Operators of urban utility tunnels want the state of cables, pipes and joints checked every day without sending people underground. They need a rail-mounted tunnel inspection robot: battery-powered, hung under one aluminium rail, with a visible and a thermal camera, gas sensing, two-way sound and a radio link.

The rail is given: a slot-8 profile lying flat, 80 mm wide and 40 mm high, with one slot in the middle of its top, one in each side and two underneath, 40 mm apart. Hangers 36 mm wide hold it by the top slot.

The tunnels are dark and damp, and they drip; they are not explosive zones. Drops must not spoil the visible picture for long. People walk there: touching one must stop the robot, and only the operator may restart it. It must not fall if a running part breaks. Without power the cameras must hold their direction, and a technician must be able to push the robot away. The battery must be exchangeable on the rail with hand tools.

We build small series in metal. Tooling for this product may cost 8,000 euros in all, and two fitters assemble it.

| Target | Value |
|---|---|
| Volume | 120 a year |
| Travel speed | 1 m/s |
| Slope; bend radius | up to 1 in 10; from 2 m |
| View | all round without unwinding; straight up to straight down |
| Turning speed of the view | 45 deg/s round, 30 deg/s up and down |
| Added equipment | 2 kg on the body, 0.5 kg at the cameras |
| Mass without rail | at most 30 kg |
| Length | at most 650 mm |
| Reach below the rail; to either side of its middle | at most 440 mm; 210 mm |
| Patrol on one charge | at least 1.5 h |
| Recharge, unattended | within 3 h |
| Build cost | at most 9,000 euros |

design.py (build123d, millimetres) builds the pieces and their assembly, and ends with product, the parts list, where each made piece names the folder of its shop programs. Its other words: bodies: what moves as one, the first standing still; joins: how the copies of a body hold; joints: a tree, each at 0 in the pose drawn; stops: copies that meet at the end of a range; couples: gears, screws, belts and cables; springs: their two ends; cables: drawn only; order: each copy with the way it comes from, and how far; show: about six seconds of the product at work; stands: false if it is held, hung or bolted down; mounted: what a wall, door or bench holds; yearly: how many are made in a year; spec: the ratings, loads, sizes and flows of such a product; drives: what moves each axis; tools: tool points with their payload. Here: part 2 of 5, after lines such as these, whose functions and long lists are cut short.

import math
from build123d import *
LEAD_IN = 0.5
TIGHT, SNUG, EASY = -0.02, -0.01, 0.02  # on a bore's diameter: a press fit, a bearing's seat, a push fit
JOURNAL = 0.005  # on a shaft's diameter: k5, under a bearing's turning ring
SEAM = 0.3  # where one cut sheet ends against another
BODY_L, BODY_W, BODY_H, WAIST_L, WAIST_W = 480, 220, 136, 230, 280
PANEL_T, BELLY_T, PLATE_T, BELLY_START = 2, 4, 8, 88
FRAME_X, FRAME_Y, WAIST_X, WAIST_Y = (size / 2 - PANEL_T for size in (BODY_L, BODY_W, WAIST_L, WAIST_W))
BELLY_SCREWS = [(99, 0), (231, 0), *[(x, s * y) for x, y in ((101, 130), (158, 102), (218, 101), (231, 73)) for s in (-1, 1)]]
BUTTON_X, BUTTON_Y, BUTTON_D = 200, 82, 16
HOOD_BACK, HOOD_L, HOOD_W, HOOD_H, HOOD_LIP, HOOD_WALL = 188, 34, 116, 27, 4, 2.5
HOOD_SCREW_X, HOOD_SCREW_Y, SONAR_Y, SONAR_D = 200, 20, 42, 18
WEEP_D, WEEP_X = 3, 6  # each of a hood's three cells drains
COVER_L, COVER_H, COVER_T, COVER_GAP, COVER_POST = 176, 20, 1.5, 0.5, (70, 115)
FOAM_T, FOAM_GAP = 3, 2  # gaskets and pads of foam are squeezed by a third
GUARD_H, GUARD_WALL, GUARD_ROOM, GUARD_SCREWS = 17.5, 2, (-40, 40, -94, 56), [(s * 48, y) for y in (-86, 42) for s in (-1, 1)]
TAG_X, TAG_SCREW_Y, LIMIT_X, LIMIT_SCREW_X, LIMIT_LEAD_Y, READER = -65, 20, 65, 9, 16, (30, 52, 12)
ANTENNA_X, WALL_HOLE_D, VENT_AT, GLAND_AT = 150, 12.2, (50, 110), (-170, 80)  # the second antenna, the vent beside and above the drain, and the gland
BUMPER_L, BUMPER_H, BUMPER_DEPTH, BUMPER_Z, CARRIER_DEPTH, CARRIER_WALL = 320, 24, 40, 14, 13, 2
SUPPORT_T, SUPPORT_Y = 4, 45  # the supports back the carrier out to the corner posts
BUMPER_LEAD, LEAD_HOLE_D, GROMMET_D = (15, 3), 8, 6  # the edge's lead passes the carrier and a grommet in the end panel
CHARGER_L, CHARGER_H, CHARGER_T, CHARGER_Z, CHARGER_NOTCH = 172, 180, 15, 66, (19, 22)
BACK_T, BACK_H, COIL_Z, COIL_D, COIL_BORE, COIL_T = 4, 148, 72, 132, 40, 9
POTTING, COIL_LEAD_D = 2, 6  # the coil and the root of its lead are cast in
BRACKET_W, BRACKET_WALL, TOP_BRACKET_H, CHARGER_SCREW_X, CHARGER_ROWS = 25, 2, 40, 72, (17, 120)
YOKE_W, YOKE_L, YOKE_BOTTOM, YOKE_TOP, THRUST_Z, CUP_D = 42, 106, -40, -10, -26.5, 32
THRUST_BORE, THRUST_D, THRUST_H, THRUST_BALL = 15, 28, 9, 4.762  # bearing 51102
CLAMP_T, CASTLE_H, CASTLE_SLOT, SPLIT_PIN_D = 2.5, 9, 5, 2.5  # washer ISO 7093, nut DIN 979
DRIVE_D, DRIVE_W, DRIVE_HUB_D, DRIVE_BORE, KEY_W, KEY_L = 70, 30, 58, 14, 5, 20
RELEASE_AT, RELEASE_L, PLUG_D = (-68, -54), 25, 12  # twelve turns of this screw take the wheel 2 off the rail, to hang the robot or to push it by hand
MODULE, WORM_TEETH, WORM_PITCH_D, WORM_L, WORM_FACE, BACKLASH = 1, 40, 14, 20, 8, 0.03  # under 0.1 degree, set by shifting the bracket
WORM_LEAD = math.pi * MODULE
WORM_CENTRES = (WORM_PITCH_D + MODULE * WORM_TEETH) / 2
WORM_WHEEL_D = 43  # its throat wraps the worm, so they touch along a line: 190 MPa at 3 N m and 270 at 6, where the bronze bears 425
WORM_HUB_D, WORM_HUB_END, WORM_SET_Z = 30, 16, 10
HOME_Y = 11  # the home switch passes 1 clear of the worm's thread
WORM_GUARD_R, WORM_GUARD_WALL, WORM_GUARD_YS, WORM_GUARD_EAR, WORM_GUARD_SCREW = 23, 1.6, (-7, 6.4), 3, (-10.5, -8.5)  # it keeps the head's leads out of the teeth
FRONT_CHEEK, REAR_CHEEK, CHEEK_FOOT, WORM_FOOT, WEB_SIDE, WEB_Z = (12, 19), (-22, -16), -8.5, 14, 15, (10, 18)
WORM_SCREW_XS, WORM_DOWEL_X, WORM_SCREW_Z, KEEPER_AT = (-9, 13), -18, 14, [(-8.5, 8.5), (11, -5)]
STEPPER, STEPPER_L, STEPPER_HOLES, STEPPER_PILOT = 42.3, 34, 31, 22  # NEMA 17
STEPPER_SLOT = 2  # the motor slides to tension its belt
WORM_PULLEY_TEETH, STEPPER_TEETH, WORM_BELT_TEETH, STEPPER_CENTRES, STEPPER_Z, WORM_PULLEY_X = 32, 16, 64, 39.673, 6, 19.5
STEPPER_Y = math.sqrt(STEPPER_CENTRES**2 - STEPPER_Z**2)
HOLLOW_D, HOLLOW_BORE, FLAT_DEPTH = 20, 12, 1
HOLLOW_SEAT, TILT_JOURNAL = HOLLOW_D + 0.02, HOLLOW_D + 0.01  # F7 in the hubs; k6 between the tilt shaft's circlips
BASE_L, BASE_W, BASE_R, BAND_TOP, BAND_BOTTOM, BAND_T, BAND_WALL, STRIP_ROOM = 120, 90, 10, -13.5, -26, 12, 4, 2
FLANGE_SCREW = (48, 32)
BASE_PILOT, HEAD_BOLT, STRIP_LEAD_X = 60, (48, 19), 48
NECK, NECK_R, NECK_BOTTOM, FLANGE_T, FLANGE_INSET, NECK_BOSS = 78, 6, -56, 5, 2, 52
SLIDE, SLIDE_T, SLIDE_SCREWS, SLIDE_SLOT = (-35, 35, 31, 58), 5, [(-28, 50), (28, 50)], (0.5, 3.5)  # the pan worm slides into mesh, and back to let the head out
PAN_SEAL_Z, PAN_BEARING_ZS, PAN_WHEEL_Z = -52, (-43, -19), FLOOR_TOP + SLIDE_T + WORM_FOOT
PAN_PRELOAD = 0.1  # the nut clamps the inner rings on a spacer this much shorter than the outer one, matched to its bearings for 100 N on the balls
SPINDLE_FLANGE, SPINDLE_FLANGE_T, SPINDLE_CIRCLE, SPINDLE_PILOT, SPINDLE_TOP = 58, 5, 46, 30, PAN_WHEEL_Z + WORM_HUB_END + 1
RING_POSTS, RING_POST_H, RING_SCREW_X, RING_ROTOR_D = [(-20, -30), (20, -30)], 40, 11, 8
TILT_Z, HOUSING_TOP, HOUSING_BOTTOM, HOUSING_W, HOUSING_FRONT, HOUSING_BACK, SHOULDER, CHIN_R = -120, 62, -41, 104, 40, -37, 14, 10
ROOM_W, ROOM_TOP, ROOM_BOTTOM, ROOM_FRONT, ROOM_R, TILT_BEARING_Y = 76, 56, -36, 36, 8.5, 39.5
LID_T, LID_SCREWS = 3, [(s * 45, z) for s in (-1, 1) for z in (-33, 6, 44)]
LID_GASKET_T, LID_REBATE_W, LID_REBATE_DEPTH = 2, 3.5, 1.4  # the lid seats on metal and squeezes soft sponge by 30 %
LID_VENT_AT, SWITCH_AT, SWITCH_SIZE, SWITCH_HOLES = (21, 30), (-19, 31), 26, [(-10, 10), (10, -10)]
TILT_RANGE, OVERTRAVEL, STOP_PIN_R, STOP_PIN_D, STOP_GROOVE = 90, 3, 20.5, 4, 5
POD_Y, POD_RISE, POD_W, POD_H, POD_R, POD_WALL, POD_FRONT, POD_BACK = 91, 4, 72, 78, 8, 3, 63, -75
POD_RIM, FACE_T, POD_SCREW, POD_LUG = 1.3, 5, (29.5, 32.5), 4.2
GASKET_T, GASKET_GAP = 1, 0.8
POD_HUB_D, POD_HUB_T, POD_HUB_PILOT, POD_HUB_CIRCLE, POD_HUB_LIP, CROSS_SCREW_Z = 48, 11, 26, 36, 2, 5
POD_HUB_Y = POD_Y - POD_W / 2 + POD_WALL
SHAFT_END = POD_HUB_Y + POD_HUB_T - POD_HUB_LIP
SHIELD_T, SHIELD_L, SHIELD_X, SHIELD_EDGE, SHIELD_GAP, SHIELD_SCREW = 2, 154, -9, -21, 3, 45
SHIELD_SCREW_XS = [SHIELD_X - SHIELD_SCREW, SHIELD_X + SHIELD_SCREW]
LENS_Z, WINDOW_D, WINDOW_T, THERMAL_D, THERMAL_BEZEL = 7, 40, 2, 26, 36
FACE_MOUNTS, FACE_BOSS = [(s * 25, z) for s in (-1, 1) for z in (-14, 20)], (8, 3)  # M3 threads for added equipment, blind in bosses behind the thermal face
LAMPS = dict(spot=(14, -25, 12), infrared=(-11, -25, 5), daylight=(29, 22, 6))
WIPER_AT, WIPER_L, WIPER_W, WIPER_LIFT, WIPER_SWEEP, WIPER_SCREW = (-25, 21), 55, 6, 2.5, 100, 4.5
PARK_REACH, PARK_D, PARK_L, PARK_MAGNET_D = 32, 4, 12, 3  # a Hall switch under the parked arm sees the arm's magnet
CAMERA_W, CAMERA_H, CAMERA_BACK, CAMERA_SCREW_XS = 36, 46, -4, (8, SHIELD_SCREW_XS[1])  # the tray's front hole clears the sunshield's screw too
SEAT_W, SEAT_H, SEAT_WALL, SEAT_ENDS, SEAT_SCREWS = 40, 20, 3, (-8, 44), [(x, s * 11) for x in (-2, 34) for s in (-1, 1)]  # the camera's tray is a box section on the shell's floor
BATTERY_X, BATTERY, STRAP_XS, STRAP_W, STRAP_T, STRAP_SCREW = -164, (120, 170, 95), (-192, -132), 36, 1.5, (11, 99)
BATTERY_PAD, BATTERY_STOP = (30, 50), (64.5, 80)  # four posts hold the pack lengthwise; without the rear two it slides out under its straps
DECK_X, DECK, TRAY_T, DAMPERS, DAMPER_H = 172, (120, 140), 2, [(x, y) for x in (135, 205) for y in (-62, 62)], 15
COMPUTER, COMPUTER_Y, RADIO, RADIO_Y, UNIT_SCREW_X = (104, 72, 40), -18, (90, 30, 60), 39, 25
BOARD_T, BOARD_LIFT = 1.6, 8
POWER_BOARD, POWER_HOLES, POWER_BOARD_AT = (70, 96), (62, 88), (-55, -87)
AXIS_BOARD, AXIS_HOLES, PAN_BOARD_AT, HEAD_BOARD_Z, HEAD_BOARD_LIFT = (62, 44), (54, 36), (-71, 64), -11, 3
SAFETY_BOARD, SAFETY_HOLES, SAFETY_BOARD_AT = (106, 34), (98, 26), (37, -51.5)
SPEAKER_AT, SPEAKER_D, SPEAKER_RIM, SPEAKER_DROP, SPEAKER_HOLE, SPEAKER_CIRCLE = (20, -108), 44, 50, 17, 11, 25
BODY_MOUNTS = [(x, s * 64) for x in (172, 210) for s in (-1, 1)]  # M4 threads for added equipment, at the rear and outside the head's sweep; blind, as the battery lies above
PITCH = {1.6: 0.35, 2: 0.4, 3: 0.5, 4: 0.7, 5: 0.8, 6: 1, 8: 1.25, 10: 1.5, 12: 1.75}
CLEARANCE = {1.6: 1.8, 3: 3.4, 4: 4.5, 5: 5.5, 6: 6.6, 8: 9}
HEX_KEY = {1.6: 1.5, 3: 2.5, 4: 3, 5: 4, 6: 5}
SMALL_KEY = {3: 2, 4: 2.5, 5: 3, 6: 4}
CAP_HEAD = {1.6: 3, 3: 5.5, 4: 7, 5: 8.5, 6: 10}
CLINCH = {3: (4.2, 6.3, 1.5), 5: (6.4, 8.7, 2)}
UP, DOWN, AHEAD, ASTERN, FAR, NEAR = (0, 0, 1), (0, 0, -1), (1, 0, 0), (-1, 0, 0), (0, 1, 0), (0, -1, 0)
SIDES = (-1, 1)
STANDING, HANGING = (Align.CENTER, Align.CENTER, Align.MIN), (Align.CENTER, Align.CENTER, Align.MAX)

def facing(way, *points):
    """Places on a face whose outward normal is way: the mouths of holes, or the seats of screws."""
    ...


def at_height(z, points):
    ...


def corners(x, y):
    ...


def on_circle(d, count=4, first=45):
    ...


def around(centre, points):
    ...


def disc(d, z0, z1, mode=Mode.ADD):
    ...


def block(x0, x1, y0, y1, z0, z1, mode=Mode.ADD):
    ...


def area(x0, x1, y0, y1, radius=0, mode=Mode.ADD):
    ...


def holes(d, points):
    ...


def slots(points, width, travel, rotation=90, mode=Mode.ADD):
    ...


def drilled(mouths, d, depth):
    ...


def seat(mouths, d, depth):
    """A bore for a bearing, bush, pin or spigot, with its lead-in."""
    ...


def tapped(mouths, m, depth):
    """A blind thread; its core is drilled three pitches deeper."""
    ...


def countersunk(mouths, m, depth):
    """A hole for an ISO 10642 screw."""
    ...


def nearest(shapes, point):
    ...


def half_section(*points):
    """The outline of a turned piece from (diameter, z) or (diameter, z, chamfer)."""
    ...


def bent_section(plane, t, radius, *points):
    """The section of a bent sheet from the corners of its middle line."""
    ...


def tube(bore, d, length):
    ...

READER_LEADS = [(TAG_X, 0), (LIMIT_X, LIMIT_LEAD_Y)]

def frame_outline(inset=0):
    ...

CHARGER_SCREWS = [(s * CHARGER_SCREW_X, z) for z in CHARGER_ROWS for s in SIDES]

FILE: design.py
HOOD_SCREWS = [(HOOD_SCREW_X, s * HOOD_SCREW_Y) for s in SIDES]


def belly(buttons):
    with BuildPart() as plate:
        with BuildSketch():
            add(frame_outline(SEAM))  # it lies inside the panels
            area(BELLY_START, BODY_L / 2, -WAIST_W / 2, WAIST_W / 2, mode=Mode.INTERSECT)
            holes(CLEARANCE[3], [*BELLY_SCREWS, *HOOD_SCREWS])
            for s in SIDES:
                area(HOOD_BACK + HOOD_WALL, HOOD_BACK + 26, s * (SONAR_Y - 12), s * (SONAR_Y + 12), 4, Mode.SUBTRACT)
            if buttons:
                holes(BUTTON_D + 0.2, [(BUTTON_X, s * BUTTON_Y) for s in SIDES])
            else:
                holes(CLEARANCE[4], BODY_MOUNTS)
        extrude(amount=BELLY_T)
    return plate.part


def make_front_belly():
    return belly(buttons=True)


def make_rear_belly():
    return belly(buttons=False)


HOOD_SLOPE = HOOD_H - HOOD_LIP
SONARS = facing((1, 0, -1), *[(HOOD_L - HOOD_SLOPE / 2, s * SONAR_Y, -HOOD_LIP - HOOD_SLOPE / 2) for s in SIDES])


def make_sensor_hood():
    with BuildPart() as hood:
        with BuildSketch(Plane.XZ):
            Polygon((0, 0), (0, -HOOD_H), (HOOD_L - HOOD_SLOPE, -HOOD_H), (HOOD_L, -HOOD_LIP), (HOOD_L, 0), align=None)
        extrude(amount=HOOD_W / 2, both=True)
        offset(amount=-HOOD_WALL, openings=hood.faces().sort_by(Axis.Z)[-1])
        for x, y in HOOD_SCREWS:  # ribs with the inserts' holes
            with BuildSketch(Plane.XZ.offset(-y)):
                Polygon((1, 0), (1, 1 - HOOD_H), (HOOD_L - HOOD_SLOPE - 1, 1 - HOOD_H), (HOOD_L - 1, -HOOD_LIP + 1), (HOOD_L - 1, 0), align=None)
            extrude(amount=4.5, both=True)
            drilled(facing(UP, (x - HOOD_BACK, y, 0)), 4, 8)
        drilled(SONARS, SONAR_D + 0.4, HOOD_WALL + 3)
        drilled(facing(DOWN, *[(WEEP_X, k * SONAR_Y, -HOOD_H) for k in (-1, 0, 1)]), WEEP_D, HOOD_WALL)
    return hood.part


TAG_SCREWS, LIMIT_SCREWS = [(TAG_X, s * TAG_SCREW_Y) for s in SIDES], [(LIMIT_X + s * LIMIT_SCREW_X, 0) for s in SIDES]


def make_drive_cover():
    x, y, top, relief = (COVER_L - COVER_T) / 2, (WAIST_W - COVER_T) / 2, COVER_H + COVER_T / 2, 2 * COVER_T
    with BuildPart() as cover:
        extrude(bent_section(Plane.XZ, COVER_T, COVER_T, (-x, COVER_GAP), (-x, top), (x, top), (x, COVER_GAP)), amount=WAIST_W / 2 - relief, both=True)
        extrude(bent_section(Plane.YZ, COVER_T, COVER_T, (-y, COVER_GAP), (-y, top), (y, top), (y, COVER_GAP)), amount=COVER_L / 2 - relief, both=True)
        with BuildSketch(Plane.XY.offset(COVER_H)):
            area(*GUARD_ROOM, 4)
            for d, points in ((CLEARANCE[4], corners(*COVER_POST)), (CLINCH[3][0], GUARD_SCREWS), (CLEARANCE[3], TAG_SCREWS + LIMIT_SCREWS), (8, READER_LEADS), (PLUG_D, [RELEASE_AT])):
                with Locations(*points):
                    Circle(d / 2)
        extrude(amount=COVER_T, mode=Mode.SUBTRACT)
    return cover.part


def make_wheel_guard():
    with BuildPart() as guard:
        with BuildSketch():
            area(*[edge + s * GUARD_WALL for edge, s in zip(GUARD_ROOM, 2 * SIDES)], 6)
        extrude(amount=GUARD_H)
        offset(amount=-GUARD_WALL, openings=guard.faces().sort_by(Axis.Z)[0])
        for x, y in GUARD_SCREWS:
            with BuildSketch():
                area(x - math.copysign(7, x), x + math.copysign(5, x), y - 4, y + 4)
            extrude(amount=GUARD_H)
            drilled(facing(UP, (x, y, GUARD_H)), CLEARANCE[3], GUARD_H)
        with BuildSketch(Plane.XY.offset(GUARD_H)):
            RectangleRounded(56, DRIVE_W + 4, 1.5)
        extrude(amount=-GUARD_WALL, mode=Mode.SUBTRACT)
    return guard.part


def carrier_section():
    with BuildSketch() as section:
        area(0, CARRIER_DEPTH, -BUMPER_H / 2, BUMPER_H / 2, 0.5)
        area(5, CARRIER_DEPTH - CARRIER_WALL, 3 - BUMPER_H / 2, BUMPER_H / 2 - 3, 0.5, Mode.SUBTRACT)
        area(6, CARRIER_DEPTH, -6.5, 6.5, mode=Mode.SUBTRACT)
    return section.sketch


def make_bumper_carrier():
    with BuildPart() as carrier:
        extrude(carrier_section(), amount=BUMPER_L / 2, both=True)
        countersunk(facing(AHEAD, *[(5, 0, s * SUPPORT_Y) for s in SIDES]), 5, 5)
        drilled(facing(AHEAD, (5, BUMPER_LEAD[1], -BUMPER_LEAD[0])), LEAD_HOLE_D, 5)
    return carrier.part


def make_bumper_support():
    with BuildPart() as support:
        with BuildSketch():
            area(-20, FRAME_Y - SUPPORT_Y, -10, 10, 2)
            holes(CLEARANCE[5], [(0, 0)])
        extrude(amount=SUPPORT_T)
    return support.part


def make_charger_housing():
    with BuildPart() as housing:
        with BuildSketch() as face:
            Rectangle(CHARGER_L, CHARGER_H - 2 * CHARGER_NOTCH[1])
            Rectangle(CHARGER_L - 2 * CHARGER_NOTCH[0], CHARGER_H)
            fillet(face.vertices(), 6.5)
        extrude(amount=CHARGER_T)
        chamfer(housing.edges().group_by(Axis.Z)[-1], 1.5)
        drilled(facing(DOWN, (0, COIL_Z - CHARGER_Z, 0)), COIL_D + 2 * POTTING, COIL_T + POTTING)
        tapped(facing(DOWN, *at_height(0, around((0, -CHARGER_Z), CHARGER_SCREWS))), 4, 10.2)
    return housing.part


def make_charger_plate():
    with BuildPart() as plate:
        with BuildSketch():
            RectangleRounded(CHARGER_L, BACK_H, 4)
            holes(CLEARANCE[4], around((0, -COIL_Z), CHARGER_SCREWS))
            holes(WALL_HOLE_D, [(0, 0)])
        extrude(amount=BACK_T)
    return plate.part


def charger_bracket(height, hole_z):
    with BuildPart() as bracket:
        with BuildSketch(Plane.YZ):
            RectangleRounded(BRACKET_W, height, 0.5)
            Rectangle(BRACKET_W - 2 * BRACKET_WALL, height - 2 * BRACKET_WALL, mode=Mode.SUBTRACT)
        extrude(amount=CHARGER_L / 2, both=True)
        drilled(facing(FAR, *[(s * CHARGER_SCREW_X, BRACKET_W / 2, hole_z) for s in SIDES]), CLEARANCE[4], BRACKET_W)
    return bracket.part


def make_lower_bracket():
    return charger_bracket(BRACKET_W, 0)


def make_upper_bracket():
    return charger_bracket(TOP_BRACKET_H, -TOP_BRACKET_H / 4)


SPEAKER_THREAD = 40


def make_speaker_cup():
    with BuildPart() as cup:
        revolve(half_section((0, -SPEAKER_DROP), (SPEAKER_RIM, -SPEAKER_DROP, LEAD_IN), (SPEAKER_RIM, 3 - SPEAKER_DROP), (SPEAKER_D, 3 - SPEAKER_DROP), (SPEAKER_D, 0), (SPEAKER_THREAD, 0),
                             (SPEAKER_THREAD, 15, LEAD_IN), (36.4, 15), (36.4, 3 - SPEAKER_DROP), (0, 3 - SPEAKER_DROP)), Axis.Z)  # M40 x 1
        drilled(facing(DOWN, *at_height(-SPEAKER_DROP, on_circle(SPEAKER_CIRCLE, first=0))), SPEAKER_HOLE, 3)
    return cup.part


UNIT_SCREWS = [(s * UNIT_SCREW_X, y) for y in (COMPUTER_Y, RADIO_Y) for s in SIDES]


def make_electronics_tray():
    with BuildPart() as tray:
        with BuildSketch():
            RectangleRounded(*DECK, 6)
            holes(CLEARANCE[4], [*around((-DECK_X, 0), DAMPERS), *UNIT_SCREWS])
        extrude(amount=TRAY_T)
    return tray.part


def make_battery_strap():
    leg, foot, top = BATTERY[1] / 2 + STRAP_T / 2 + 0.3, STRAP_T / 2, FOAM_GAP + BATTERY[2] + STRAP_T / 2
    half = [(leg, top), (leg, foot), (FRAME_Y - 2, foot)]
    with BuildPart() as strap:
        extrude(bent_section(Plane.YZ, STRAP_T, STRAP_T, *[(-y, z) for y, z in reversed(half)], *half), amount=STRAP_W / 2, both=True)
        drilled(facing(UP, *at_height(STRAP_T, corners(*STRAP_SCREW))), CLEARANCE[4], STRAP_T)
    return strap.part


def make_battery_pad():
    with BuildPart() as pad:
        with BuildSketch():
            RectangleRounded(*BATTERY_PAD, 4)
        extrude(amount=FOAM_T)
    return pad.part


def bare_board(size, pattern):
    with BuildPart() as board:
        with BuildSketch():
            RectangleRounded(*size, 2)
            holes(3.2, corners(pattern[0] / 2, pattern[1] / 2))
        extrude(amount=BOARD_T)
    return board.part


def make_power_board():
    return bare_board(POWER_BOARD, POWER_HOLES)


def make_safety_board():
    return bare_board(SAFETY_BOARD, SAFETY_HOLES)


def make_axis_board():
    return bare_board(AXIS_BOARD, AXIS_HOLES)


# ---------------------------------------------------------------- worm drive

WORM_GROOVE = WORM_LEAD / 2 - 2.5 * MODULE * math.tan(math.radians(20))  # at the root
WORM_END, WORM_JOURNAL = WORM_PULLEY_X + 14.5, 6 + JOURNAL


def worm_shaft(journal):
    """Its thread is hardened and polished, and its journals are ground."""
    tip, root, fit = WORM_PITCH_D / 2 + MODULE, WORM_PITCH_D / 2 - 1.25 * MODULE, 5.98
    mouth = WORM_GROOVE / 2 + (tip + 0.2 - root) * math.tan(math.radians(20))
    with BuildPart() as turn:
        with BuildLine():
            Helix(WORM_LEAD, WORM_LEAD, root)
        with BuildSketch(Plane.XZ):
            Polygon((root, -WORM_GROOVE / 2), (tip + 0.2, -mouth), (tip + 0.2, mouth), (root, WORM_GROOVE / 2), align=None)
        sweep(is_frenet=True)
    with BuildPart() as worm:
        revolve(half_section((0, REAR_CHEEK[0]), (journal, REAR_CHEEK[0], 0.3), (journal, REAR_CHEEK[1]), (8, REAR_CHEEK[1]), (8, -WORM_L / 2, 0.5), (2 * tip, -WORM_L / 2), (2 * tip, WORM_L / 2),
                             (8, WORM_L / 2, 0.5), (8, FRONT_CHEEK[0]), (journal, FRONT_CHEEK[0]), (journal, FRONT_CHEEK[0] + 5), (fit, FRONT_CHEEK[1]), (fit, WORM_END, 0.3), (0, WORM_END)), Axis.Z)
        for k in range(-5, 4):
            with Locations((0, 0, (k + 0.5) * WORM_LEAD)):
                add(turn.part, mode=Mode.SUBTRACT)
        block(2.5, 4, -3, 3, WORM_PULLEY_X, WORM_END, Mode.SUBTRACT)  # flat for the pulley's screw
    return worm.part


def make_worm():
    return worm_shaft(WORM_JOURNAL)


def tooth_gap(z):
    """The gap on +X that the worm's thread sweeps out of its wheel, in a section that lies z beside the worm's axis."""
    pitch, worm, slope, twist = MODULE * WORM_TEETH / 2, WORM_PITCH_D / 2, math.tan(math.radians(20)), WORM_LEAD / (2 * math.pi)
    shallow, deep = pitch - WORM_WHEEL_D / 2, math.sqrt((worm + 1.25 * MODULE) ** 2 - z**2) - worm

    def flank(depth, side):
        """Radius and angle of the point that touches the thread at this depth under the pitch line."""
        r = math.hypot(worm + depth, z)
        along = side * (WORM_LEAD / 4 + BACKLASH + (worm - r) * slope) + twist * math.asin(z / r)
        across = depth / (side * slope * (worm + depth) / r + twist * z / r**2)
        return math.hypot(pitch - depth, across), math.atan2(across, pitch - depth) - (across - along) / pitch

    flanks = []
    for side in SIDES:
        touching = [flank(shallow + (deep - shallow) * k / 4, side) for k in range(4)]
        flanks.append([(r * math.cos(a), r * math.sin(a)) for r, a in (*touching, (pitch - deep, flank(deep, side)[1]))])
    with BuildSketch(Plane.XY.offset(z)) as gap:
        with BuildLine():
            Spline(*flanks[0])
            Line(flanks[0][-1], flanks[1][-1])
            Spline(*reversed(flanks[1]))
            Line(flanks[1][0], flanks[0][0])
        make_face()
    return gap.sketch


def worm_wheel():
    """A stock wheel with a throat. One of its two set screw holes, drawn at its core, takes the home magnet."""
    with BuildPart() as gap:
        loft([tooth_gap(k * (WORM_FACE + 1) / 6) for k in range(-3, 4)])
    with BuildPart() as wheel:
        disc(WORM_WHEEL_D, -WORM_FACE / 2, WORM_FACE / 2)
        Torus(WORM_CENTRES, WORM_PITCH_D / 2 - MODULE, rotation=(0, 0, 180 / WORM_TEETH), mode=Mode.SUBTRACT)
        with PolarLocations(0, WORM_TEETH):
            add(gap.part, mode=Mode.SUBTRACT)
        disc(WORM_HUB_D, WORM_FACE / 2, WORM_HUB_END)
        seat(facing(UP, (0, 0, WORM_HUB_END)) + facing(DOWN, (0, 0, -WORM_FACE / 2)), HOLLOW_SEAT, WORM_HUB_END)
        drilled(facing(AHEAD, (WORM_HUB_D / 2, 0, WORM_SET_Z)), 5, 7)  # M5
        drilled(facing(FAR, (0, WORM_HUB_D / 2, WORM_SET_Z)), 5 - PITCH[5], 7)
    return wheel.part


STEPPER_PATTERN = around((STEPPER_Y, STEPPER_Z), corners(STEPPER_HOLES / 2, STEPPER_HOLES / 2))
STEPPER_SCREWS = facing(AHEAD, *[(FRONT_CHEEK[1], y, z) for y, z in STEPPER_PATTERN])
KEEPERS = facing(ASTERN, *[(REAR_CHEEK[0], y, z) for y, z in KEEPER_AT])


def make_worm_bracket():
    low, high, far = STEPPER_Z - 21, STEPPER_Z + 21, STEPPER_Y + 21
    with BuildPart() as bracket:
        with BuildSketch(Plane.YZ.offset(FRONT_CHEEK[0])) as plate:  # front cheek and motor plate
            Polygon((-WORM_FOOT, CHEEK_FOOT), (13, CHEEK_FOOT), (19, low), (far, low), (far, high), (21, high), (WEB_SIDE + 2, WEB_Z[1]), (-WORM_FOOT, WEB_Z[1]), align=None)
            fillet(plate.vertices().filter_by_position(Axis.X, 0, far + 1), 6.5)
            slots([(STEPPER_Y, STEPPER_Z)], STEPPER_PILOT + 0.2, STEPPER_SLOT, 0, Mode.SUBTRACT)
            slots(STEPPER_PATTERN, CLEARANCE[3], STEPPER_SLOT, 0, Mode.SUBTRACT)
        extrude(amount=FRONT_CHEEK[1] - FRONT_CHEEK[0])
        block(*REAR_CHEEK, -WORM_FOOT, WEB_SIDE, -12, WEB_Z[1])
        block(REAR_CHEEK[1], FRONT_CHEEK[0], -WORM_FOOT, WEB_SIDE, *WEB_Z)
        seat(facing(ASTERN, (REAR_CHEEK[0], 0, 0)), 19 + SNUG, 6)  # bearing 626
        seat(facing(ASTERN, (FRONT_CHEEK[0], 0, 0)), 13 + SNUG, 5)  # bearing 686
        drilled(facing(AHEAD, (FRONT_CHEEK[1], 0, 0)), 10.5, 2)
        drilled(KEEPERS + facing(ASTERN, (REAR_CHEEK[0], *WORM_GUARD_SCREW)), 3, 6)  # M3
        tapped(facing(NEAR, *[(x, -WORM_FOOT, WORM_SCREW_Z) for x in WORM_SCREW_XS]), 4, 9.5)
        seat(facing(NEAR, (WORM_DOWEL_X, -WORM_FOOT, WORM_SCREW_Z)), 3 + TIGHT, 9)
        drilled(facing(UP, (0, HOME_Y, WEB_Z[1])), 4, WEB_Z[1] - WEB_Z[0])  # M4 x 0.5
    return bracket.part


def make_worm_guard():
    """A cup round the tilt wheel's teeth. Its ear is screwed to the bracket's rear cheek, and the housing's wall keeps it from turning."""
    outer, (rim, face), top, foot = WORM_GUARD_R + WORM_GUARD_WALL, WORM_GUARD_YS, -13, 0.2 - WORM_FOOT
    with BuildPart() as guard:
        with BuildSketch(Plane.XZ.offset(-face)):
            with Locations((0, -WORM_CENTRES)):
                Circle(outer)
            area(-outer, outer, top, 0, mode=Mode.SUBTRACT)
        extrude(amount=face - rim)
        with BuildSketch(Plane.YZ.offset(REAR_CHEEK[0])):
            Polygon((foot, -WORM_CENTRES), (face, -WORM_CENTRES), (face, top - 5), (rim, top + 8), (foot, top + 8), align=None)
        extrude(amount=-WORM_GUARD_EAR)
        drilled(facing(FAR, (0, face, -WORM_CENTRES)), WORM_HUB_D + 2, WORM_GUARD_WALL)
        drilled(facing(FAR, (0, face - WORM_GUARD_WALL, -WORM_CENTRES)), 2 * WORM_GUARD_R, face - foot)
        drilled(facing(AHEAD, (REAR_CHEEK[0], *WORM_GUARD_SCREW)), CLEARANCE[3], WORM_GUARD_EAR)
    return guard.part


# ---------------------------------------------------------------- pan

SPIGOT_INSET = BAND_WALL + STRIP_ROOM
PAN_SCREWS, PAN_DOWELS = ([(-x, WORM_CENTRES + WORM_SCREW_Z) for x in xs] for xs in (WORM_SCREW_XS, [WORM_DOWEL_X]))


def make_pan_slide():
    with BuildPart() as slide:
        with BuildSketch():
            area(*SLIDE, 3)
            slots(around((0, (SLIDE_SLOT[0] - SLIDE_SLOT[1]) / 2), SLIDE_SCREWS), 5, sum(SLIDE_SLOT), mode=Mode.SUBTRACT)
        extrude(amount=SLIDE_T)
        countersunk(facing(DOWN, *at_height(0, PAN_SCREWS)), 4, SLIDE_T)
        seat(facing(UP, *at_height(SLIDE_T, PAN_DOWELS)), 3 + EASY, SLIDE_T)
    return slide.part


def base_outline(z, inset):
    with BuildSketch(Plane.XY.offset(z)) as outline:
        RectangleRounded(BASE_L - 2 * inset, BASE_W - 2 * inset, BASE_R - inset)
    return outline.sketch


def make_head_base():
    with BuildPart() as base:
        extrude(base_outline(BAND_TOP, 0), amount=BELLY_T - BAND_TOP)
        extrude(base_outline(BAND_BOTTOM, SPIGOT_INSET), amount=BAND_TOP - BAND_BOTTOM)
        disc(BASE_PILOT - 0.05, BELLY_T, BELLY_T + 2)
        chamfer(base.edges().group_by(Axis.Z)[-1], LEAD_IN)
        seat(facing(DOWN, (0, 0, BAND_BOTTOM)), NECK_BOSS, BELLY_T + 2 - BAND_BOTTOM)
        tapped(facing(DOWN, *at_height(BAND_BOTTOM, corners(*FLANGE_SCREW))), 5, 12.5)
        tapped(facing(UP, *at_height(BELLY_T, corners(*HEAD_BOLT))), 6, 12)
        drilled(facing(UP, (STRIP_LEAD_X, 0, BELLY_T)), 6, BELLY_T - BAND_TOP + 1)
        with BuildSketch(Plane.XY.offset(BAND_BOTTOM)):  # pockets, one open for the strip's lead
            area(-48, -31, -11, 11, 6.5)
            area(31, BASE_L, -7, 7, 6.5)
        extrude(amount=BAND_TOP - BAND_BOTTOM, mode=Mode.SUBTRACT)
    return base.part


def make_light_band():
    with BuildPart() as band:
        extrude(base_outline(0, 0), amount=BAND_T)
        extrude(base_outline(0, BAND_WALL), amount=BAND_T, mode=Mode.SUBTRACT)
    return band.part


NECK_TOP = PAN_BEARING_ZS[1] + 7
FLANGE_SCREWS = facing(DOWN, *at_height(BAND_BOTTOM - FLANGE_T, corners(*FLANGE_SCREW)))


def make_neck():
    with BuildPart() as neck:
        extrude(base_outline(BAND_BOTTOM, FLANGE_INSET), amount=-FLANGE_T)
        with BuildSketch(Plane.XY.offset(NECK_BOTTOM)):
            RectangleRounded(NECK, NECK, NECK_R)
        extrude(amount=BAND_BOTTOM - NECK_BOTTOM)
        disc(NECK_BOSS - 0.05, BAND_BOTTOM, NECK_TOP)
        chamfer(neck.edges().group_by(Axis.Z)[-1], LEAD_IN)
        seat(facing(UP, (0, 0, NECK_TOP)), 42 + SNUG, NECK_TOP - PAN_BEARING_ZS[0])  # two bearings 6806
        drilled(facing(UP, (0, 0, NECK_TOP)), 38.5, NECK_TOP - NECK_BOTTOM)
        drilled(facing(DOWN, (0, 0, NECK_BOTTOM)), SPINDLE_FLANGE + 2, PAN_SEAL_Z - NECK_BOTTOM)  # labyrinth
        seat(facing(DOWN, (0, 0, PAN_SEAL_Z)), 47, 7)
        countersunk(FLANGE_SCREWS, 5, FLANGE_T)
    return neck.part


SEAM_Z = TILT_Z + HOUSING_TOP
SPINDLE_SCREWS = facing(UP, *at_height(SEAM_Z + SPINDLE_FLANGE_T, on_circle(SPINDLE_CIRCLE)))
SPINDLE_THREAD = (NECK_TOP - PAN_PRELOAD, NECK_TOP + 9)
SPINDLE_FLAT = (PAN_WHEEL_Z + WORM_SET_Z - 4, PAN_WHEEL_Z + WORM_SET_Z + 4)


def make_pan_spindle():
    flange, shoulder, fit = SEAM_Z + SPINDLE_FLANGE_T, PAN_WHEEL_Z - WORM_FACE / 2, HOLLOW_D
    with BuildPart() as spindle:
        revolve(half_section((24, SEAM_Z - 3), (SPINDLE_PILOT - 0.04, SEAM_Z - 3, LEAD_IN), (SPINDLE_PILOT - 0.04, SEAM_Z), (SPINDLE_FLANGE, SEAM_Z), (SPINDLE_FLANGE, flange, LEAD_IN), (35, flange),
                             (35, PAN_BEARING_ZS[0], 1), (30 + JOURNAL, PAN_BEARING_ZS[0]), (30 + JOURNAL, SPINDLE_THREAD[0] - 1), (30, SPINDLE_THREAD[0]), (30, SPINDLE_THREAD[1], 1),
                             (24, SPINDLE_THREAD[1]), (24, shoulder), (fit, shoulder), (fit, SPINDLE_TOP, LEAD_IN),
                             (14, SPINDLE_TOP), (14, SPINDLE_TOP - 16), (HOLLOW_BORE, SPINDLE_TOP - 16), (HOLLOW_BORE, SEAM_Z + 18), (24, SEAM_Z + 18)), Axis.Z)  # M30 x 1 above the bearings
        countersunk(SPINDLE_SCREWS, 4, SPINDLE_FLANGE_T)
        block(HOLLOW_D / 2 - FLAT_DEPTH, HOLLOW_D, -6, 6, *SPINDLE_FLAT, Mode.SUBTRACT)
    return spindle.part


PAN_SPACER_L = PAN_BEARING_ZS[1] - PAN_BEARING_ZS[0] - 7


def make_pan_spacer():
    return tube(38, 41.8, PAN_SPACER_L)


def make_pan_inner_spacer():
    return tube(30.1, 33.8, PAN_SPACER_L - PAN_PRELOAD)


RING_SCREWS = [(s * RING_SCREW_X, 0) for s in SIDES]


def make_slip_ring_plate():
    """A fork: it slides under the slip ring's flange once the head is on."""
    with BuildPart() as plate:
        with BuildSketch() as plan:
            x, y = RING_POSTS[1]
            Polygon((-x - 6, y - 6), (x + 6, y - 6), (x + 6, y + 6), (17, 10), (-17, 10), (-x - 6, y + 6), align=None)
            fillet(plan.vertices(), 4)
            slots([(0, 10)], 13, 20, mode=Mode.SUBTRACT)
            holes(CLEARANCE[3], RING_POSTS)
            holes(3, RING_SCREWS)  # M3
        extrude(amount=3)
    return plate.part


# ---------------------------------------------------------------- tilt

TILT_WORM_Y = WORM_FOOT - ROOM_W / 2
TILT_SCREWS, TILT_DOWELS = (facing(NEAR, *[(x, -HOUSING_W / 2, WORM_CENTRES + WORM_SCREW_Z) for x in xs]) for xs in (WORM_SCREW_XS, [WORM_DOWEL_X]))
TILT_SCREW_SINK = 6
SIDE_WALL = (HOUSING_W - ROOM_W) / 2


def housing_outline(plane):
    y = HOUSING_W / 2
    with BuildSketch(plane) as outline:
        Polygon((-y, HOUSING_BOTTOM), (y, HOUSING_BOTTOM), (y, HOUSING_TOP - SHOULDER), (y - SHOULDER, HOUSING_TOP), (SHOULDER - y, HOUSING_TOP), (-y, HOUSING_TOP - SHOULDER), align=None)
        fillet(outline.vertices(), 5)
    return outline.sketch


def room_outline(plane, wider=0):
    with BuildSketch(plane) as outline:
        area(-ROOM_W / 2 - wider, ROOM_W / 2 + wider, ROOM_BOTTOM - wider, ROOM_TOP + wider, ROOM_R + wider)
    return outline.sketch


STOP_SWEEP = TILT_RANGE + OVERTRAVEL - math.degrees((STOP_GROOVE - STOP_PIN_D) / 2 / STOP_PIN_R)


def make_tilt_housing():
    back = Plane.YZ.offset(HOUSING_BACK)
    with BuildPart() as housing:
        extrude(housing_outline(back), amount=HOUSING_FRONT - HOUSING_BACK)
        with BuildSketch(Plane.XZ) as side:
            area(HOUSING_BACK - 1, HOUSING_FRONT, HOUSING_BOTTOM, HOUSING_TOP + 1)
            fillet(nearest(side.vertices(), (HOUSING_FRONT, HOUSING_BOTTOM)), CHIN_R)
        extrude(amount=HOUSING_W, both=True, mode=Mode.INTERSECT)
        extrude(room_outline(back), amount=ROOM_FRONT - HOUSING_BACK, mode=Mode.SUBTRACT)
        extrude(room_outline(back, LID_REBATE_W), amount=LID_REBATE_DEPTH, mode=Mode.SUBTRACT)
        for s in SIDES:
            mouth = facing((0, s, 0), (0, s * HOUSING_W / 2, 0))
            seat(mouth, 32 + SNUG, HOUSING_W / 2 - TILT_BEARING_Y)  # bearing 6804 and seal
            drilled(mouth, 28, SIDE_WALL)
            with BuildSketch(Plane.XZ.offset(s * HOUSING_W / 2)):  # the hard stop's groove
                with BuildLine(mode=Mode.PRIVATE) as swing:
                    CenterArc((0, 0), STOP_PIN_R, 90 - STOP_SWEEP, 2 * STOP_SWEEP)
                SlotArc(swing.edge(), STOP_GROOVE)
            extrude(amount=4, both=True, mode=Mode.SUBTRACT)
        seat(facing(UP, (0, 0, HOUSING_TOP)), SPINDLE_PILOT, HOUSING_TOP - ROOM_TOP)
        drilled(facing(UP, *at_height(HOUSING_TOP, on_circle(SPINDLE_CIRCLE))), 4, HOUSING_TOP - ROOM_TOP)  # M4
        drilled(TILT_SCREWS, 8.5, TILT_SCREW_SINK)
        drilled(TILT_SCREWS, 5, SIDE_WALL)  # wide: the bracket swings on its dowel until the worm meshes without play
        seat(TILT_DOWELS, 3 + EASY, SIDE_WALL)
        tapped(facing(ASTERN, *[(HOUSING_BACK, y, z) for y, z in LID_SCREWS]), 3, 8.5)
    return housing.part


LID_POST_D, LID_POST_L, LID_POST_THREAD = 5, LID_T + HEAD_BOARD_LIFT, 4
HEAD_BOARD_POSTS = around((0, HEAD_BOARD_Z), corners(AXIS_HOLES[0] / 2, AXIS_HOLES[1] / 2))
LID_POSTS = HEAD_BOARD_POSTS + around(SWITCH_AT, SWITCH_HOLES)


def make_housing_lid():
    with BuildPart() as lid:
        extrude(housing_outline(Plane.XY), amount=LID_T)
        drilled(facing(UP, *at_height(LID_T, LID_SCREWS)), CLEARANCE[3], LID_T)
        drilled(facing(UP, *at_height(LID_T, LID_POSTS)), LID_POST_D + TIGHT, LID_T)
        drilled(facing(UP, (*LID_VENT_AT, LID_T)), WALL_HOLE_D, LID_T)
    return lid.part


def make_lid_gasket():
    with BuildPart() as gasket:
        extrude(room_outline(Plane.XY, LID_REBATE_W - 0.1), amount=LID_GASKET_T)
        extrude(room_outline(Plane.XY, 0.3), amount=LID_GASKET_T, mode=Mode.SUBTRACT)
    return gasket.part


TILT_CLIP = TILT_BEARING_Y + 7
TILT_FLAT = (TILT_WORM_Y + WORM_SET_Z - 4, TILT_WORM_Y + WORM_SET_Z + 4)
CABLE_WINDOW = (10, 26, 9)  # its middle, length and width


def make_tilt_shaft():
    half = [(TILT_JOURNAL, TILT_CLIP), (19, TILT_CLIP), (19, TILT_CLIP + 1.3), (TILT_JOURNAL, TILT_CLIP + 1.3),  # grooves DIN 471
            (HOLLOW_D, TILT_CLIP + 2.3), (HOLLOW_D, SHAFT_END, LEAD_IN), (HOLLOW_BORE, SHAFT_END, LEAD_IN)]
    with BuildPart() as shaft:
        revolve(half_section(*half, *[(d, -z, *rest) for d, z, *rest in reversed(half)]), Axis.Z)
        block(HOLLOW_D / 2 - FLAT_DEPTH, HOLLOW_D, -6, 6, *TILT_FLAT, Mode.SUBTRACT)
        drilled(facing(AHEAD, *[(HOLLOW_D / 2, 0, s * (POD_HUB_Y + CROSS_SCREW_Z)) for s in SIDES]), 4, HOLLOW_D)  # M4 in both walls
        with BuildSketch(Plane.XZ):
            with Locations((0, CABLE_WINDOW[0])):
                SlotOverall(*CABLE_WINDOW[1:], rotation=90)
        extrude(amount=HOLLOW_D, mode=Mode.SUBTRACT)
    return shaft.part


# ---------------------------------------------------------------- pods

CROSS_SCREWS = [place for s in SIDES for place in facing((s, 0, 0), (s * POD_HUB_D / 2, 0, CROSS_SCREW_Z))]

CROSS_SCREW_SINK = 2


def make_pod_hub():
    """Its lip stops on the shaft's end, and two screws go through it into the shaft's wall."""
    nose, lip = -POD_WALL - 2, POD_HUB_T - POD_HUB_LIP
    with BuildPart() as hub:
        revolve(half_section((HOLLOW_SEAT, nose, LEAD_IN), (POD_HUB_PILOT - 0.05, nose, LEAD_IN), (POD_HUB_PILOT - 0.05, 0), (POD_HUB_D, 0), (POD_HUB_D, POD_HUB_T, LEAD_IN),
                             (16, POD_HUB_T, LEAD_IN), (16, lip), (HOLLOW_SEAT, lip)), Axis.Z)
        drilled(facing(UP, *at_height(POD_HUB_T, on_circle(POD_HUB_CIRCLE))), 4, POD_HUB_T)  # M4
        drilled(facing(UP, *[(0, s * STOP_PIN_R, POD_HUB_T) for s in SIDES]), STOP_PIN_D + TIGHT, POD_HUB_T)  # the stop pin takes the upper one
        drilled(CROSS_SCREWS, 7.5, CROSS_SCREW_SINK)
        drilled(CROSS_SCREWS, 4.2, POD_HUB_D / 2)
    return hub.part


def pod_outline(plane, inset):
    with BuildSketch(plane) as outline:
        RectangleRounded(POD_W - 2 * inset, POD_H - 2 * inset, POD_R - inset)
    return outline.sketch


def pod_room(plane):
    with BuildSketch(plane) as room:
        Rectangle(POD_W - 2 * POD_WALL, POD_H - 2 * POD_WALL)
        for y, z in corners(*POD_SCREW):
            area(y - math.copysign(POD_LUG, y), 2 * y, z - math.copysign(POD_LUG, z), 2 * z, POD_LUG, Mode.SUBTRACT)
    return room.sketch


def hub_screws(inward):
    return facing((0, inward, 0), *[(x, inward * POD_W / 2, z - POD_RISE) for x, z in on_circle(POD_HUB_CIRCLE)])


POD_RECESS = FACE_T + GASKET_GAP


def pod_shell(inward):
    back = Plane.YZ.offset(POD_BACK)
    with BuildPart() as shell:
        extrude(pod_outline(back, 0), amount=POD_FRONT - POD_BACK)
        extrude(pod_room(back), amount=POD_FRONT - POD_BACK, mode=Mode.SUBTRACT)
        for x, s in ((POD_FRONT, 1), (POD_BACK, -1)):
            extrude(pod_outline(Plane.YZ.offset(x), POD_RIM), amount=-s * POD_RECESS, mode=Mode.SUBTRACT)
            tapped(facing((s, 0, 0), *[(x - s * POD_RECESS, y, z) for y, z in corners(*POD_SCREW)]), 3, 7.5)
        drilled(facing((0, inward, 0), (0, inward * POD_W / 2, -POD_RISE)), POD_HUB_PILOT, POD_WALL)
        drilled(facing((0, inward, 0), (0, inward * POD_W / 2, STOP_PIN_R - POD_RISE)), STOP_PIN_D + 0.1, POD_WALL)
        drilled(hub_screws(inward), CLEARANCE[4], POD_WALL)
        drilled(facing(DOWN, *[(x, 0, -POD_H / 2) for x in SHIELD_SCREW_XS]), 3, POD_WALL)  # M3
        drilled(facing(DOWN, *at_height(-POD_H / 2, SEAT_SCREWS)), CLEARANCE[3], POD_WALL)
    return shell.part


def make_camera_shell():
    return pod_shell(inward=1)


def make_thermal_shell():
    return pod_shell(inward=-1)


def make_pod_gasket():
    with BuildPart() as gasket:
        extrude(pod_outline(Plane.XY, POD_RIM + 0.1), amount=GASKET_T)
        extrude(pod_room(Plane.XY), amount=GASKET_T, mode=Mode.SUBTRACT)
        drilled(facing(UP, *at_height(GASKET_T, corners(*POD_SCREW))), CLEARANCE[3], GASKET_T)
    return gasket.part


def end_plate():
    """What both faces and the caps share."""
    extrude(pod_outline(Plane.XY, POD_RIM + 0.4), amount=-FACE_T)
    countersunk(facing(UP, *at_height(0, corners(*POD_SCREW))), 3, FACE_T)


WIPER_SCREWS = around(WIPER_AT, [(0, s * WIPER_SCREW) for s in SIDES])
PARK_AT = (WIPER_AT[0], WIPER_AT[1] - PARK_REACH)


def make_camera_face():
    with BuildPart() as face:
        end_plate()
        drilled(facing(UP, (0, LENS_Z, 0)), WINDOW_D + 2, WINDOW_T)
        drilled(facing(UP, (0, LENS_Z, 0)), WINDOW_D - 10, FACE_T)
        for x, y, d in (*LAMPS.values(), (*PARK_AT, PARK_D)):
            drilled(facing(UP, (x, y, 0)), d + 0.1, FACE_T)
        drilled(facing(UP, (*WIPER_AT, 0)), 3.2, FACE_T)
        drilled(facing(UP, (*WIPER_AT, 0)), 4.7, 1.5)  # O-ring 3 x 1
        drilled(facing(UP, *at_height(0, WIPER_SCREWS)), CLEARANCE[1.6], FACE_T)
        drilled(facing(UP, *at_height(0, WIPER_SCREWS)), 3.3, 2)
    return face.part


def make_thermal_face():
    with BuildPart() as face:
        end_plate()
        with Locations(*at_height(-FACE_T, FACE_MOUNTS)):
            disc(FACE_BOSS[0], -FACE_BOSS[1], 0)
        tapped(facing(UP, *at_height(0, FACE_MOUNTS)), 3, 5)
        drilled(facing(UP, (0, LENS_Z, 0)), THERMAL_BEZEL, 1)
        drilled(facing(UP, (0, LENS_Z, 0)), THERMAL_D + 2, 1 + WINDOW_T)
        drilled(facing(UP, (0, LENS_Z, 0)), THERMAL_D - 8, FACE_T)
    return face.part


def make_pod_cap():
    with BuildPart() as cap:
        end_plate()
    return cap.part


CAMERA_FOOT = LENS_Z - CAMERA_H / 2
SEAT_FOOT = CAMERA_FOOT - SEAT_H


def make_camera_tray():
    with BuildPart() as tray:
        with BuildSketch(Plane.YZ.offset(SEAT_ENDS[0])):
            area(-SEAT_W / 2, SEAT_W / 2, SEAT_FOOT, CAMERA_FOOT, 0.5)
            area(SEAT_WALL - SEAT_W / 2, SEAT_W / 2 - SEAT_WALL, SEAT_FOOT + SEAT_WALL, CAMERA_FOOT - SEAT_WALL, mode=Mode.SUBTRACT)
        extrude(amount=SEAT_ENDS[1] - SEAT_ENDS[0])
        drilled(facing(UP, *[(x, 0, CAMERA_FOOT) for x in CAMERA_SCREW_XS]), CLEARANCE[3], SEAT_WALL)
        drilled(facing(DOWN, *[(x, 0, SEAT_FOOT) for x in CAMERA_SCREW_XS]), 7, SEAT_WALL)  # the camera's screws pass through
        drilled(facing(DOWN, *at_height(SEAT_FOOT, SEAT_SCREWS)), 3, SEAT_WALL)  # M3
    return tray.part


SHIELD_FLOOR = -POD_H / 2 - SHIELD_GAP


def make_sunshield():
    """It covers a pod's underside and the foot of its outer side; turned end for end it fits the other pod."""
    y, z = -POD_W / 2 - SHIELD_GAP - SHIELD_T / 2, SHIELD_FLOOR - SHIELD_T / 2
    with BuildPart() as shield:
        extrude(bent_section(Plane.YZ, SHIELD_T, POD_R, (y, SHIELD_EDGE), (y, z), (POD_W / 2 - POD_WALL, z)), amount=SHIELD_L / 2, both=True)
        drilled(facing(UP, *[(s * SHIELD_SCREW, 0, SHIELD_FLOOR) for s in SIDES]), CLEARANCE[3], SHIELD_T)
    return shield.part


# Wiper: heights count from the glass
WIPER_T, WIPER_ROOT, WIPER_TIP, WIPER_HUB_D, WIPER_HUB_ZS, WIPER_SET_Z = 3, 9, 8, 11, (0.5, 7.5), 3
WIPER_TOP = WIPER_LIFT + WIPER_T
LEAF_T, LEAF_W, LEAF_BENDS, LEAF_END, LEAF_FREE = 0.3, 5, (-7, -43), -53.5, 4.5  # free, it is bent 4.5 degrees further: 0.8 N on the blade's middle, and 2 of travel to follow wear
LEAF_ROOT_SCREWS, LEAF_TIP_SCREWS = [(s * 3.5, 0) for s in SIDES], [(0, -46.5), (0, -51)]
BLADE_T, BLADE_BITE = 1, 0.3  # the spring bends the lip over on the glass


def make_wiper_hub():
    low, high = WIPER_HUB_ZS
    with BuildPart() as hub:
        revolve(half_section((3, low, 0.3), (WIPER_HUB_D, low, 0.3), (WIPER_HUB_D, high), (3, high)), Axis.Z)
        drilled(facing(FAR, (0, WIPER_HUB_D / 2, WIPER_SET_Z)), 2, WIPER_HUB_D / 2)  # M2
        tapped(facing(UP, *at_height(high, LEAF_ROOT_SCREWS)), 1.6, 3.5)
    return hub.part


def make_wiper_spring():
    """A leaf from the hub to the arm's tip: the arm hangs under it, so that the blade lies evenly on the glass."""
    high, low = WIPER_HUB_ZS[1] + LEAF_T / 2, WIPER_TOP + LEAF_T / 2
    with BuildPart() as leaf:
        extrude(bent_section(Plane.YZ, LEAF_T, 2, (0, high), (LEAF_BENDS[0], high), (LEAF_BENDS[1], low), (LEAF_END, low)), amount=LEAF_W / 2, both=True)
        disc(WIPER_HUB_D, WIPER_HUB_ZS[1], WIPER_HUB_ZS[1] + LEAF_T)
        drilled(facing(UP, (0, 0, high + LEAF_T / 2)), 3, LEAF_T)
        drilled(facing(UP, *at_height(high + LEAF_T / 2, LEAF_ROOT_SCREWS), *at_height(low + LEAF_T / 2, LEAF_TIP_SCREWS)), CLEARANCE[1.6], LEAF_T)
    return leaf.part


def make_wiper_arm():
    with BuildPart() as arm:
        with BuildSketch(Plane.XY.offset(WIPER_LIFT)) as plan:
            area(-WIPER_W / 2, WIPER_W / 2, WIPER_TIP / 2 - WIPER_L, -WIPER_ROOT)
            fillet(plan.vertices().group_by(Axis.Y)[-1], 1)
            with Locations(((WIPER_W - WIPER_TIP) / 2, WIPER_TIP / 2 - WIPER_L)):
                Circle(WIPER_TIP / 2)
            fillet(nearest(plan.vertices(), (-WIPER_W / 2, WIPER_TIP - WIPER_L)), 6)
            holes(1.6, LEAF_TIP_SCREWS)  # M1.6
            holes(PARK_MAGNET_D + 0.1, [(0, -PARK_REACH)])
        extrude(amount=WIPER_T)
    return arm.part


def make_wiper_blade():
    """A rubber strip that stands on its edge, bonded to the arm's side."""
    with BuildPart() as blade:
        with BuildSketch():
            area(WIPER_TIP / 2 - WIPER_L, -WIPER_ROOT - 1, -BLADE_BITE, WIPER_TOP, 0.5)
        extrude(amount=BLADE_T)
    return blade.part


# ---------------------------------------------------------------- standard parts

def hexagon(across, z0, z1, mode=Mode.ADD):
    with BuildSketch(Plane.XY.offset(z0)) as section:
        RegularPolygon(across / 2, 6, major_radius=False)
    extrude(section.sketch, amount=z1 - z0, mode=mode)


def cap_screw(m, length):
    with BuildPart() as screw:
        revolve(half_section((0, -length), (m, -length, 0.1 * m), (m, 0), (CAP_HEAD[m], 0), (CAP_HEAD[m], m, 0.1 * m), (0, m)), Axis.Z)
        hexagon(HEX_KEY[m], 0.45 * m, m, Mode.SUBTRACT)
    return screw.part


def button_screw(m, length):
    rim, top = (0.95 * m if m < 6 else 5.25), 0.55 * m
    with BuildPart() as screw:
        with BuildSketch(Plane.XZ):
            with BuildLine():
                Polyline((0.4 * m, top), (0, top), (0, -length), (0.4 * m, -length), (m / 2, 0.1 * m - length), (m / 2, 0), (rim, 0), (rim, 0.08 * m))
                RadiusArc((rim, 0.08 * m), (0.4 * m, top), -1.1 * m)
            make_face()
        revolve(axis=Axis.Z)
        hexagon(SMALL_KEY[m], 0.2 * m, top, Mode.SUBTRACT)
    return screw.part


def flat_screw(m, length):
    with BuildPart() as screw:
        revolve(half_section((0, -length), (m, -length, 0.1 * m), (m, -0.62 * m), (2.24 * m, 0), (0, 0)), Axis.Z)
        hexagon(SMALL_KEY[m], -0.44 * m, 0, Mode.SUBTRACT)
    return screw.part


def hex_bolt(m, length, across, head):
    with BuildPart() as bolt:
        revolve(half_section((0, -length), (m, -length, 0.1 * m), (m, 0), (0, 0)), Axis.Z)
        hexagon(across, 0, head)
    return bolt.part


def set_screw(m, length):
    with BuildPart() as screw:
        revolve(half_section((0, -length), (m, -length, 0.12 * m), (m, 0), (0, 0)), Axis.Z)
        hexagon(m / 2 if m > 2 else 0.9, -0.39 * length, 0, Mode.SUBTRACT)
    return screw.part


def nut(m, across, height, collar=0):
    with BuildPart() as body:
        hexagon(across, 0, height)
        if collar:
            disc(0.9 * across, height, height + collar)
        disc(m, 0, height + collar, Mode.SUBTRACT)
    return body.part


def castle_nut():
    with BuildPart() as body:
        add(nut(10, 16, CASTLE_H))
        with Locations(*[Pos(0, 0, CASTLE_SLOT) * Rot(0, 0, 60 * k) for k in range(3)]):
            Box(2.8, 20, CASTLE_H, align=STANDING, mode=Mode.SUBTRACT)
    return body.part


def split_pin():
    """Its eye lies on z = 0, and its legs are spread behind the nut."""
    with BuildPart() as pin:
        disc(SPLIT_PIN_D - 0.2, -17.5, 1.4)
        with Locations(Pos(0, 0, 2.6) * Rot(90, 0, 0)):
            Torus(1.7, 0.6)
        with Locations(*[Pos(0, 0, -16.7) * Rot(0, s * 115, 0) for s in SIDES]):
            Cylinder(0.6, 4, align=STANDING)
    return pin.part


def dowel(d, length):
    with BuildPart() as pin:
        revolve(half_section((0, 0), (d, 0, 0.1 * d), (d, length, 0.1 * d), (0, length)), Axis.Z)
    return pin.part


def hardened_dowel(d, length, lead=0.63):
    with BuildPart() as pin:
        revolve(half_section((0, 0), (d - 2 * lead * math.tan(math.radians(15)), 0), (d, lead), (d, length), (0, length)), Axis.Z)
        fillet(pin.edges().filter_by(GeomType.CIRCLE).sort_by(Axis.Z)[-1], 0.08 * d)
    return pin.part


def stepped(bore, *steps):
    """A round part from (diameter, z0, z1) steps."""
    with BuildPart() as body:
        for step in steps:
            disc(*step)
        if bore:
            disc(bore, steps[0][1], steps[-1][2], Mode.SUBTRACT)
    return body.part


def clinch_nut(m):
    shank, d, height = CLINCH[m]
    return stepped(m, (shank, -0.9, 0), (d, 0, height))


def blind_post():
    with BuildPart() as post:
        disc(LID_POST_D, 0, LID_POST_L)
        drilled(facing(UP, (0, 0, LID_POST_L)), 3, LID_POST_THREAD)
    return post.part


def standoff(m, across, length, stud):
    with BuildPart() as post:
        hexagon(across, 0, length)
        disc(m, -stud, 0)
        disc(m, length - min(length - 1, 2 * m), length, Mode.SUBTRACT)
    return post.part


def inner_ring(bore, d, width):
    return tube(bore, bore + 0.32 * (d - bore), width)


def outer_ring(bore, d, width):
    """With its balls and both seals."""
    lip, land = bore + 0.32 * (d - bore) + 0.1, bore + 0.72 * (d - bore)
    with BuildPart() as ring:
        revolve(half_section((land, 0), (d, 0), (d, width), (land, width), (land, width - 0.3), (lip, width - 0.3), (lip, 0.3), (land, 0.3)), Axis.Z)
    return ring.part


CIRCLIPS = {10: (9.6, 1, 3.3, 1.8, 1.5, 3, 2.4), 15: (14.3, 1, 3.6, 2.2, 1.7, 3.4, 3.3), 20: (19, 1.2, 4, 2.6, 2, 4, 3.6)}  # DIN 471


def circlip(shaft):
    groove, t, lug, back, hole, wide, gap = CIRCLIPS[shaft]
    inner, across = groove / 2, (gap + wide) / 2
    with BuildPart() as clip:
        with BuildSketch() as flat:
            with Locations((0, 0.2 * back)):
                Circle(inner + 0.8 * back)
            with Locations(*[(s * across, -0.6 * inner) for s in SIDES]):
                Rectangle(wide, inner + lug, align=(Align.CENTER, Align.MAX))
            Circle(inner + lug, mode=Mode.INTERSECT)
            Circle(inner, mode=Mode.SUBTRACT)
            Rectangle(gap, inner + 2 * lug, align=(Align.CENTER, Align.MAX), mode=Mode.SUBTRACT)
            fillet(flat.vertices(), 0.15 * back)
            holes(hole, [(s * across, -math.sqrt((inner + lug - hole) ** 2 - across**2)) for s in SIDES])
        extrude(amount=t)
    return clip.part


def flanged_bush(bore, d, length, flange, t):
    with BuildPart() as bush:
        revolve(half_section((bore, t - length, 0.4), (d, t - length, 0.4), (d, 0), (flange, 0), (flange, t, 0.4), (bore, t, 0.4)), Axis.Z)
    return bush.part


THRUST_TRACK = (THRUST_BORE + THRUST_D) / 4


def thrust_washer(bore, d):
    with BuildPart() as washer:
        disc(d, 0, (THRUST_H - 0.55 * THRUST_BALL) / 2)
        disc(bore, 0, THRUST_H, Mode.SUBTRACT)
        fillet(washer.edges().filter_by(GeomType.CIRCLE).group_by(Axis.Z)[0], 0.3)
        with Locations((0, 0, THRUST_H / 2 + 0.02 * THRUST_BALL - 0.02)):
            Torus(THRUST_TRACK, 0.52 * THRUST_BALL, mode=Mode.SUBTRACT)
    return washer.part


def thrust_balls():
    with BuildPart() as balls:
        Cylinder(THRUST_TRACK + 0.58 * THRUST_BALL, 0.35 * THRUST_BALL)
        Cylinder(THRUST_TRACK - 0.58 * THRUST_BALL, THRUST_H, mode=Mode.SUBTRACT)
        with PolarLocations(THRUST_TRACK, 12):
            Sphere(THRUST_BALL / 2)
    return balls.part


def grease_cap():
    with BuildPart() as cap:
        revolve(half_section((CUP_D - 2, -4), (CUP_D, -4, LEAD_IN), (CUP_D, 0), (CUP_D + 4, 0), (CUP_D + 4, 1), (CUP_D, 1), (CUP_D, 7, 1), (0, 7), (0, 6), (CUP_D - 2, 6, 0.5)), Axis.Z)
    return cap.part
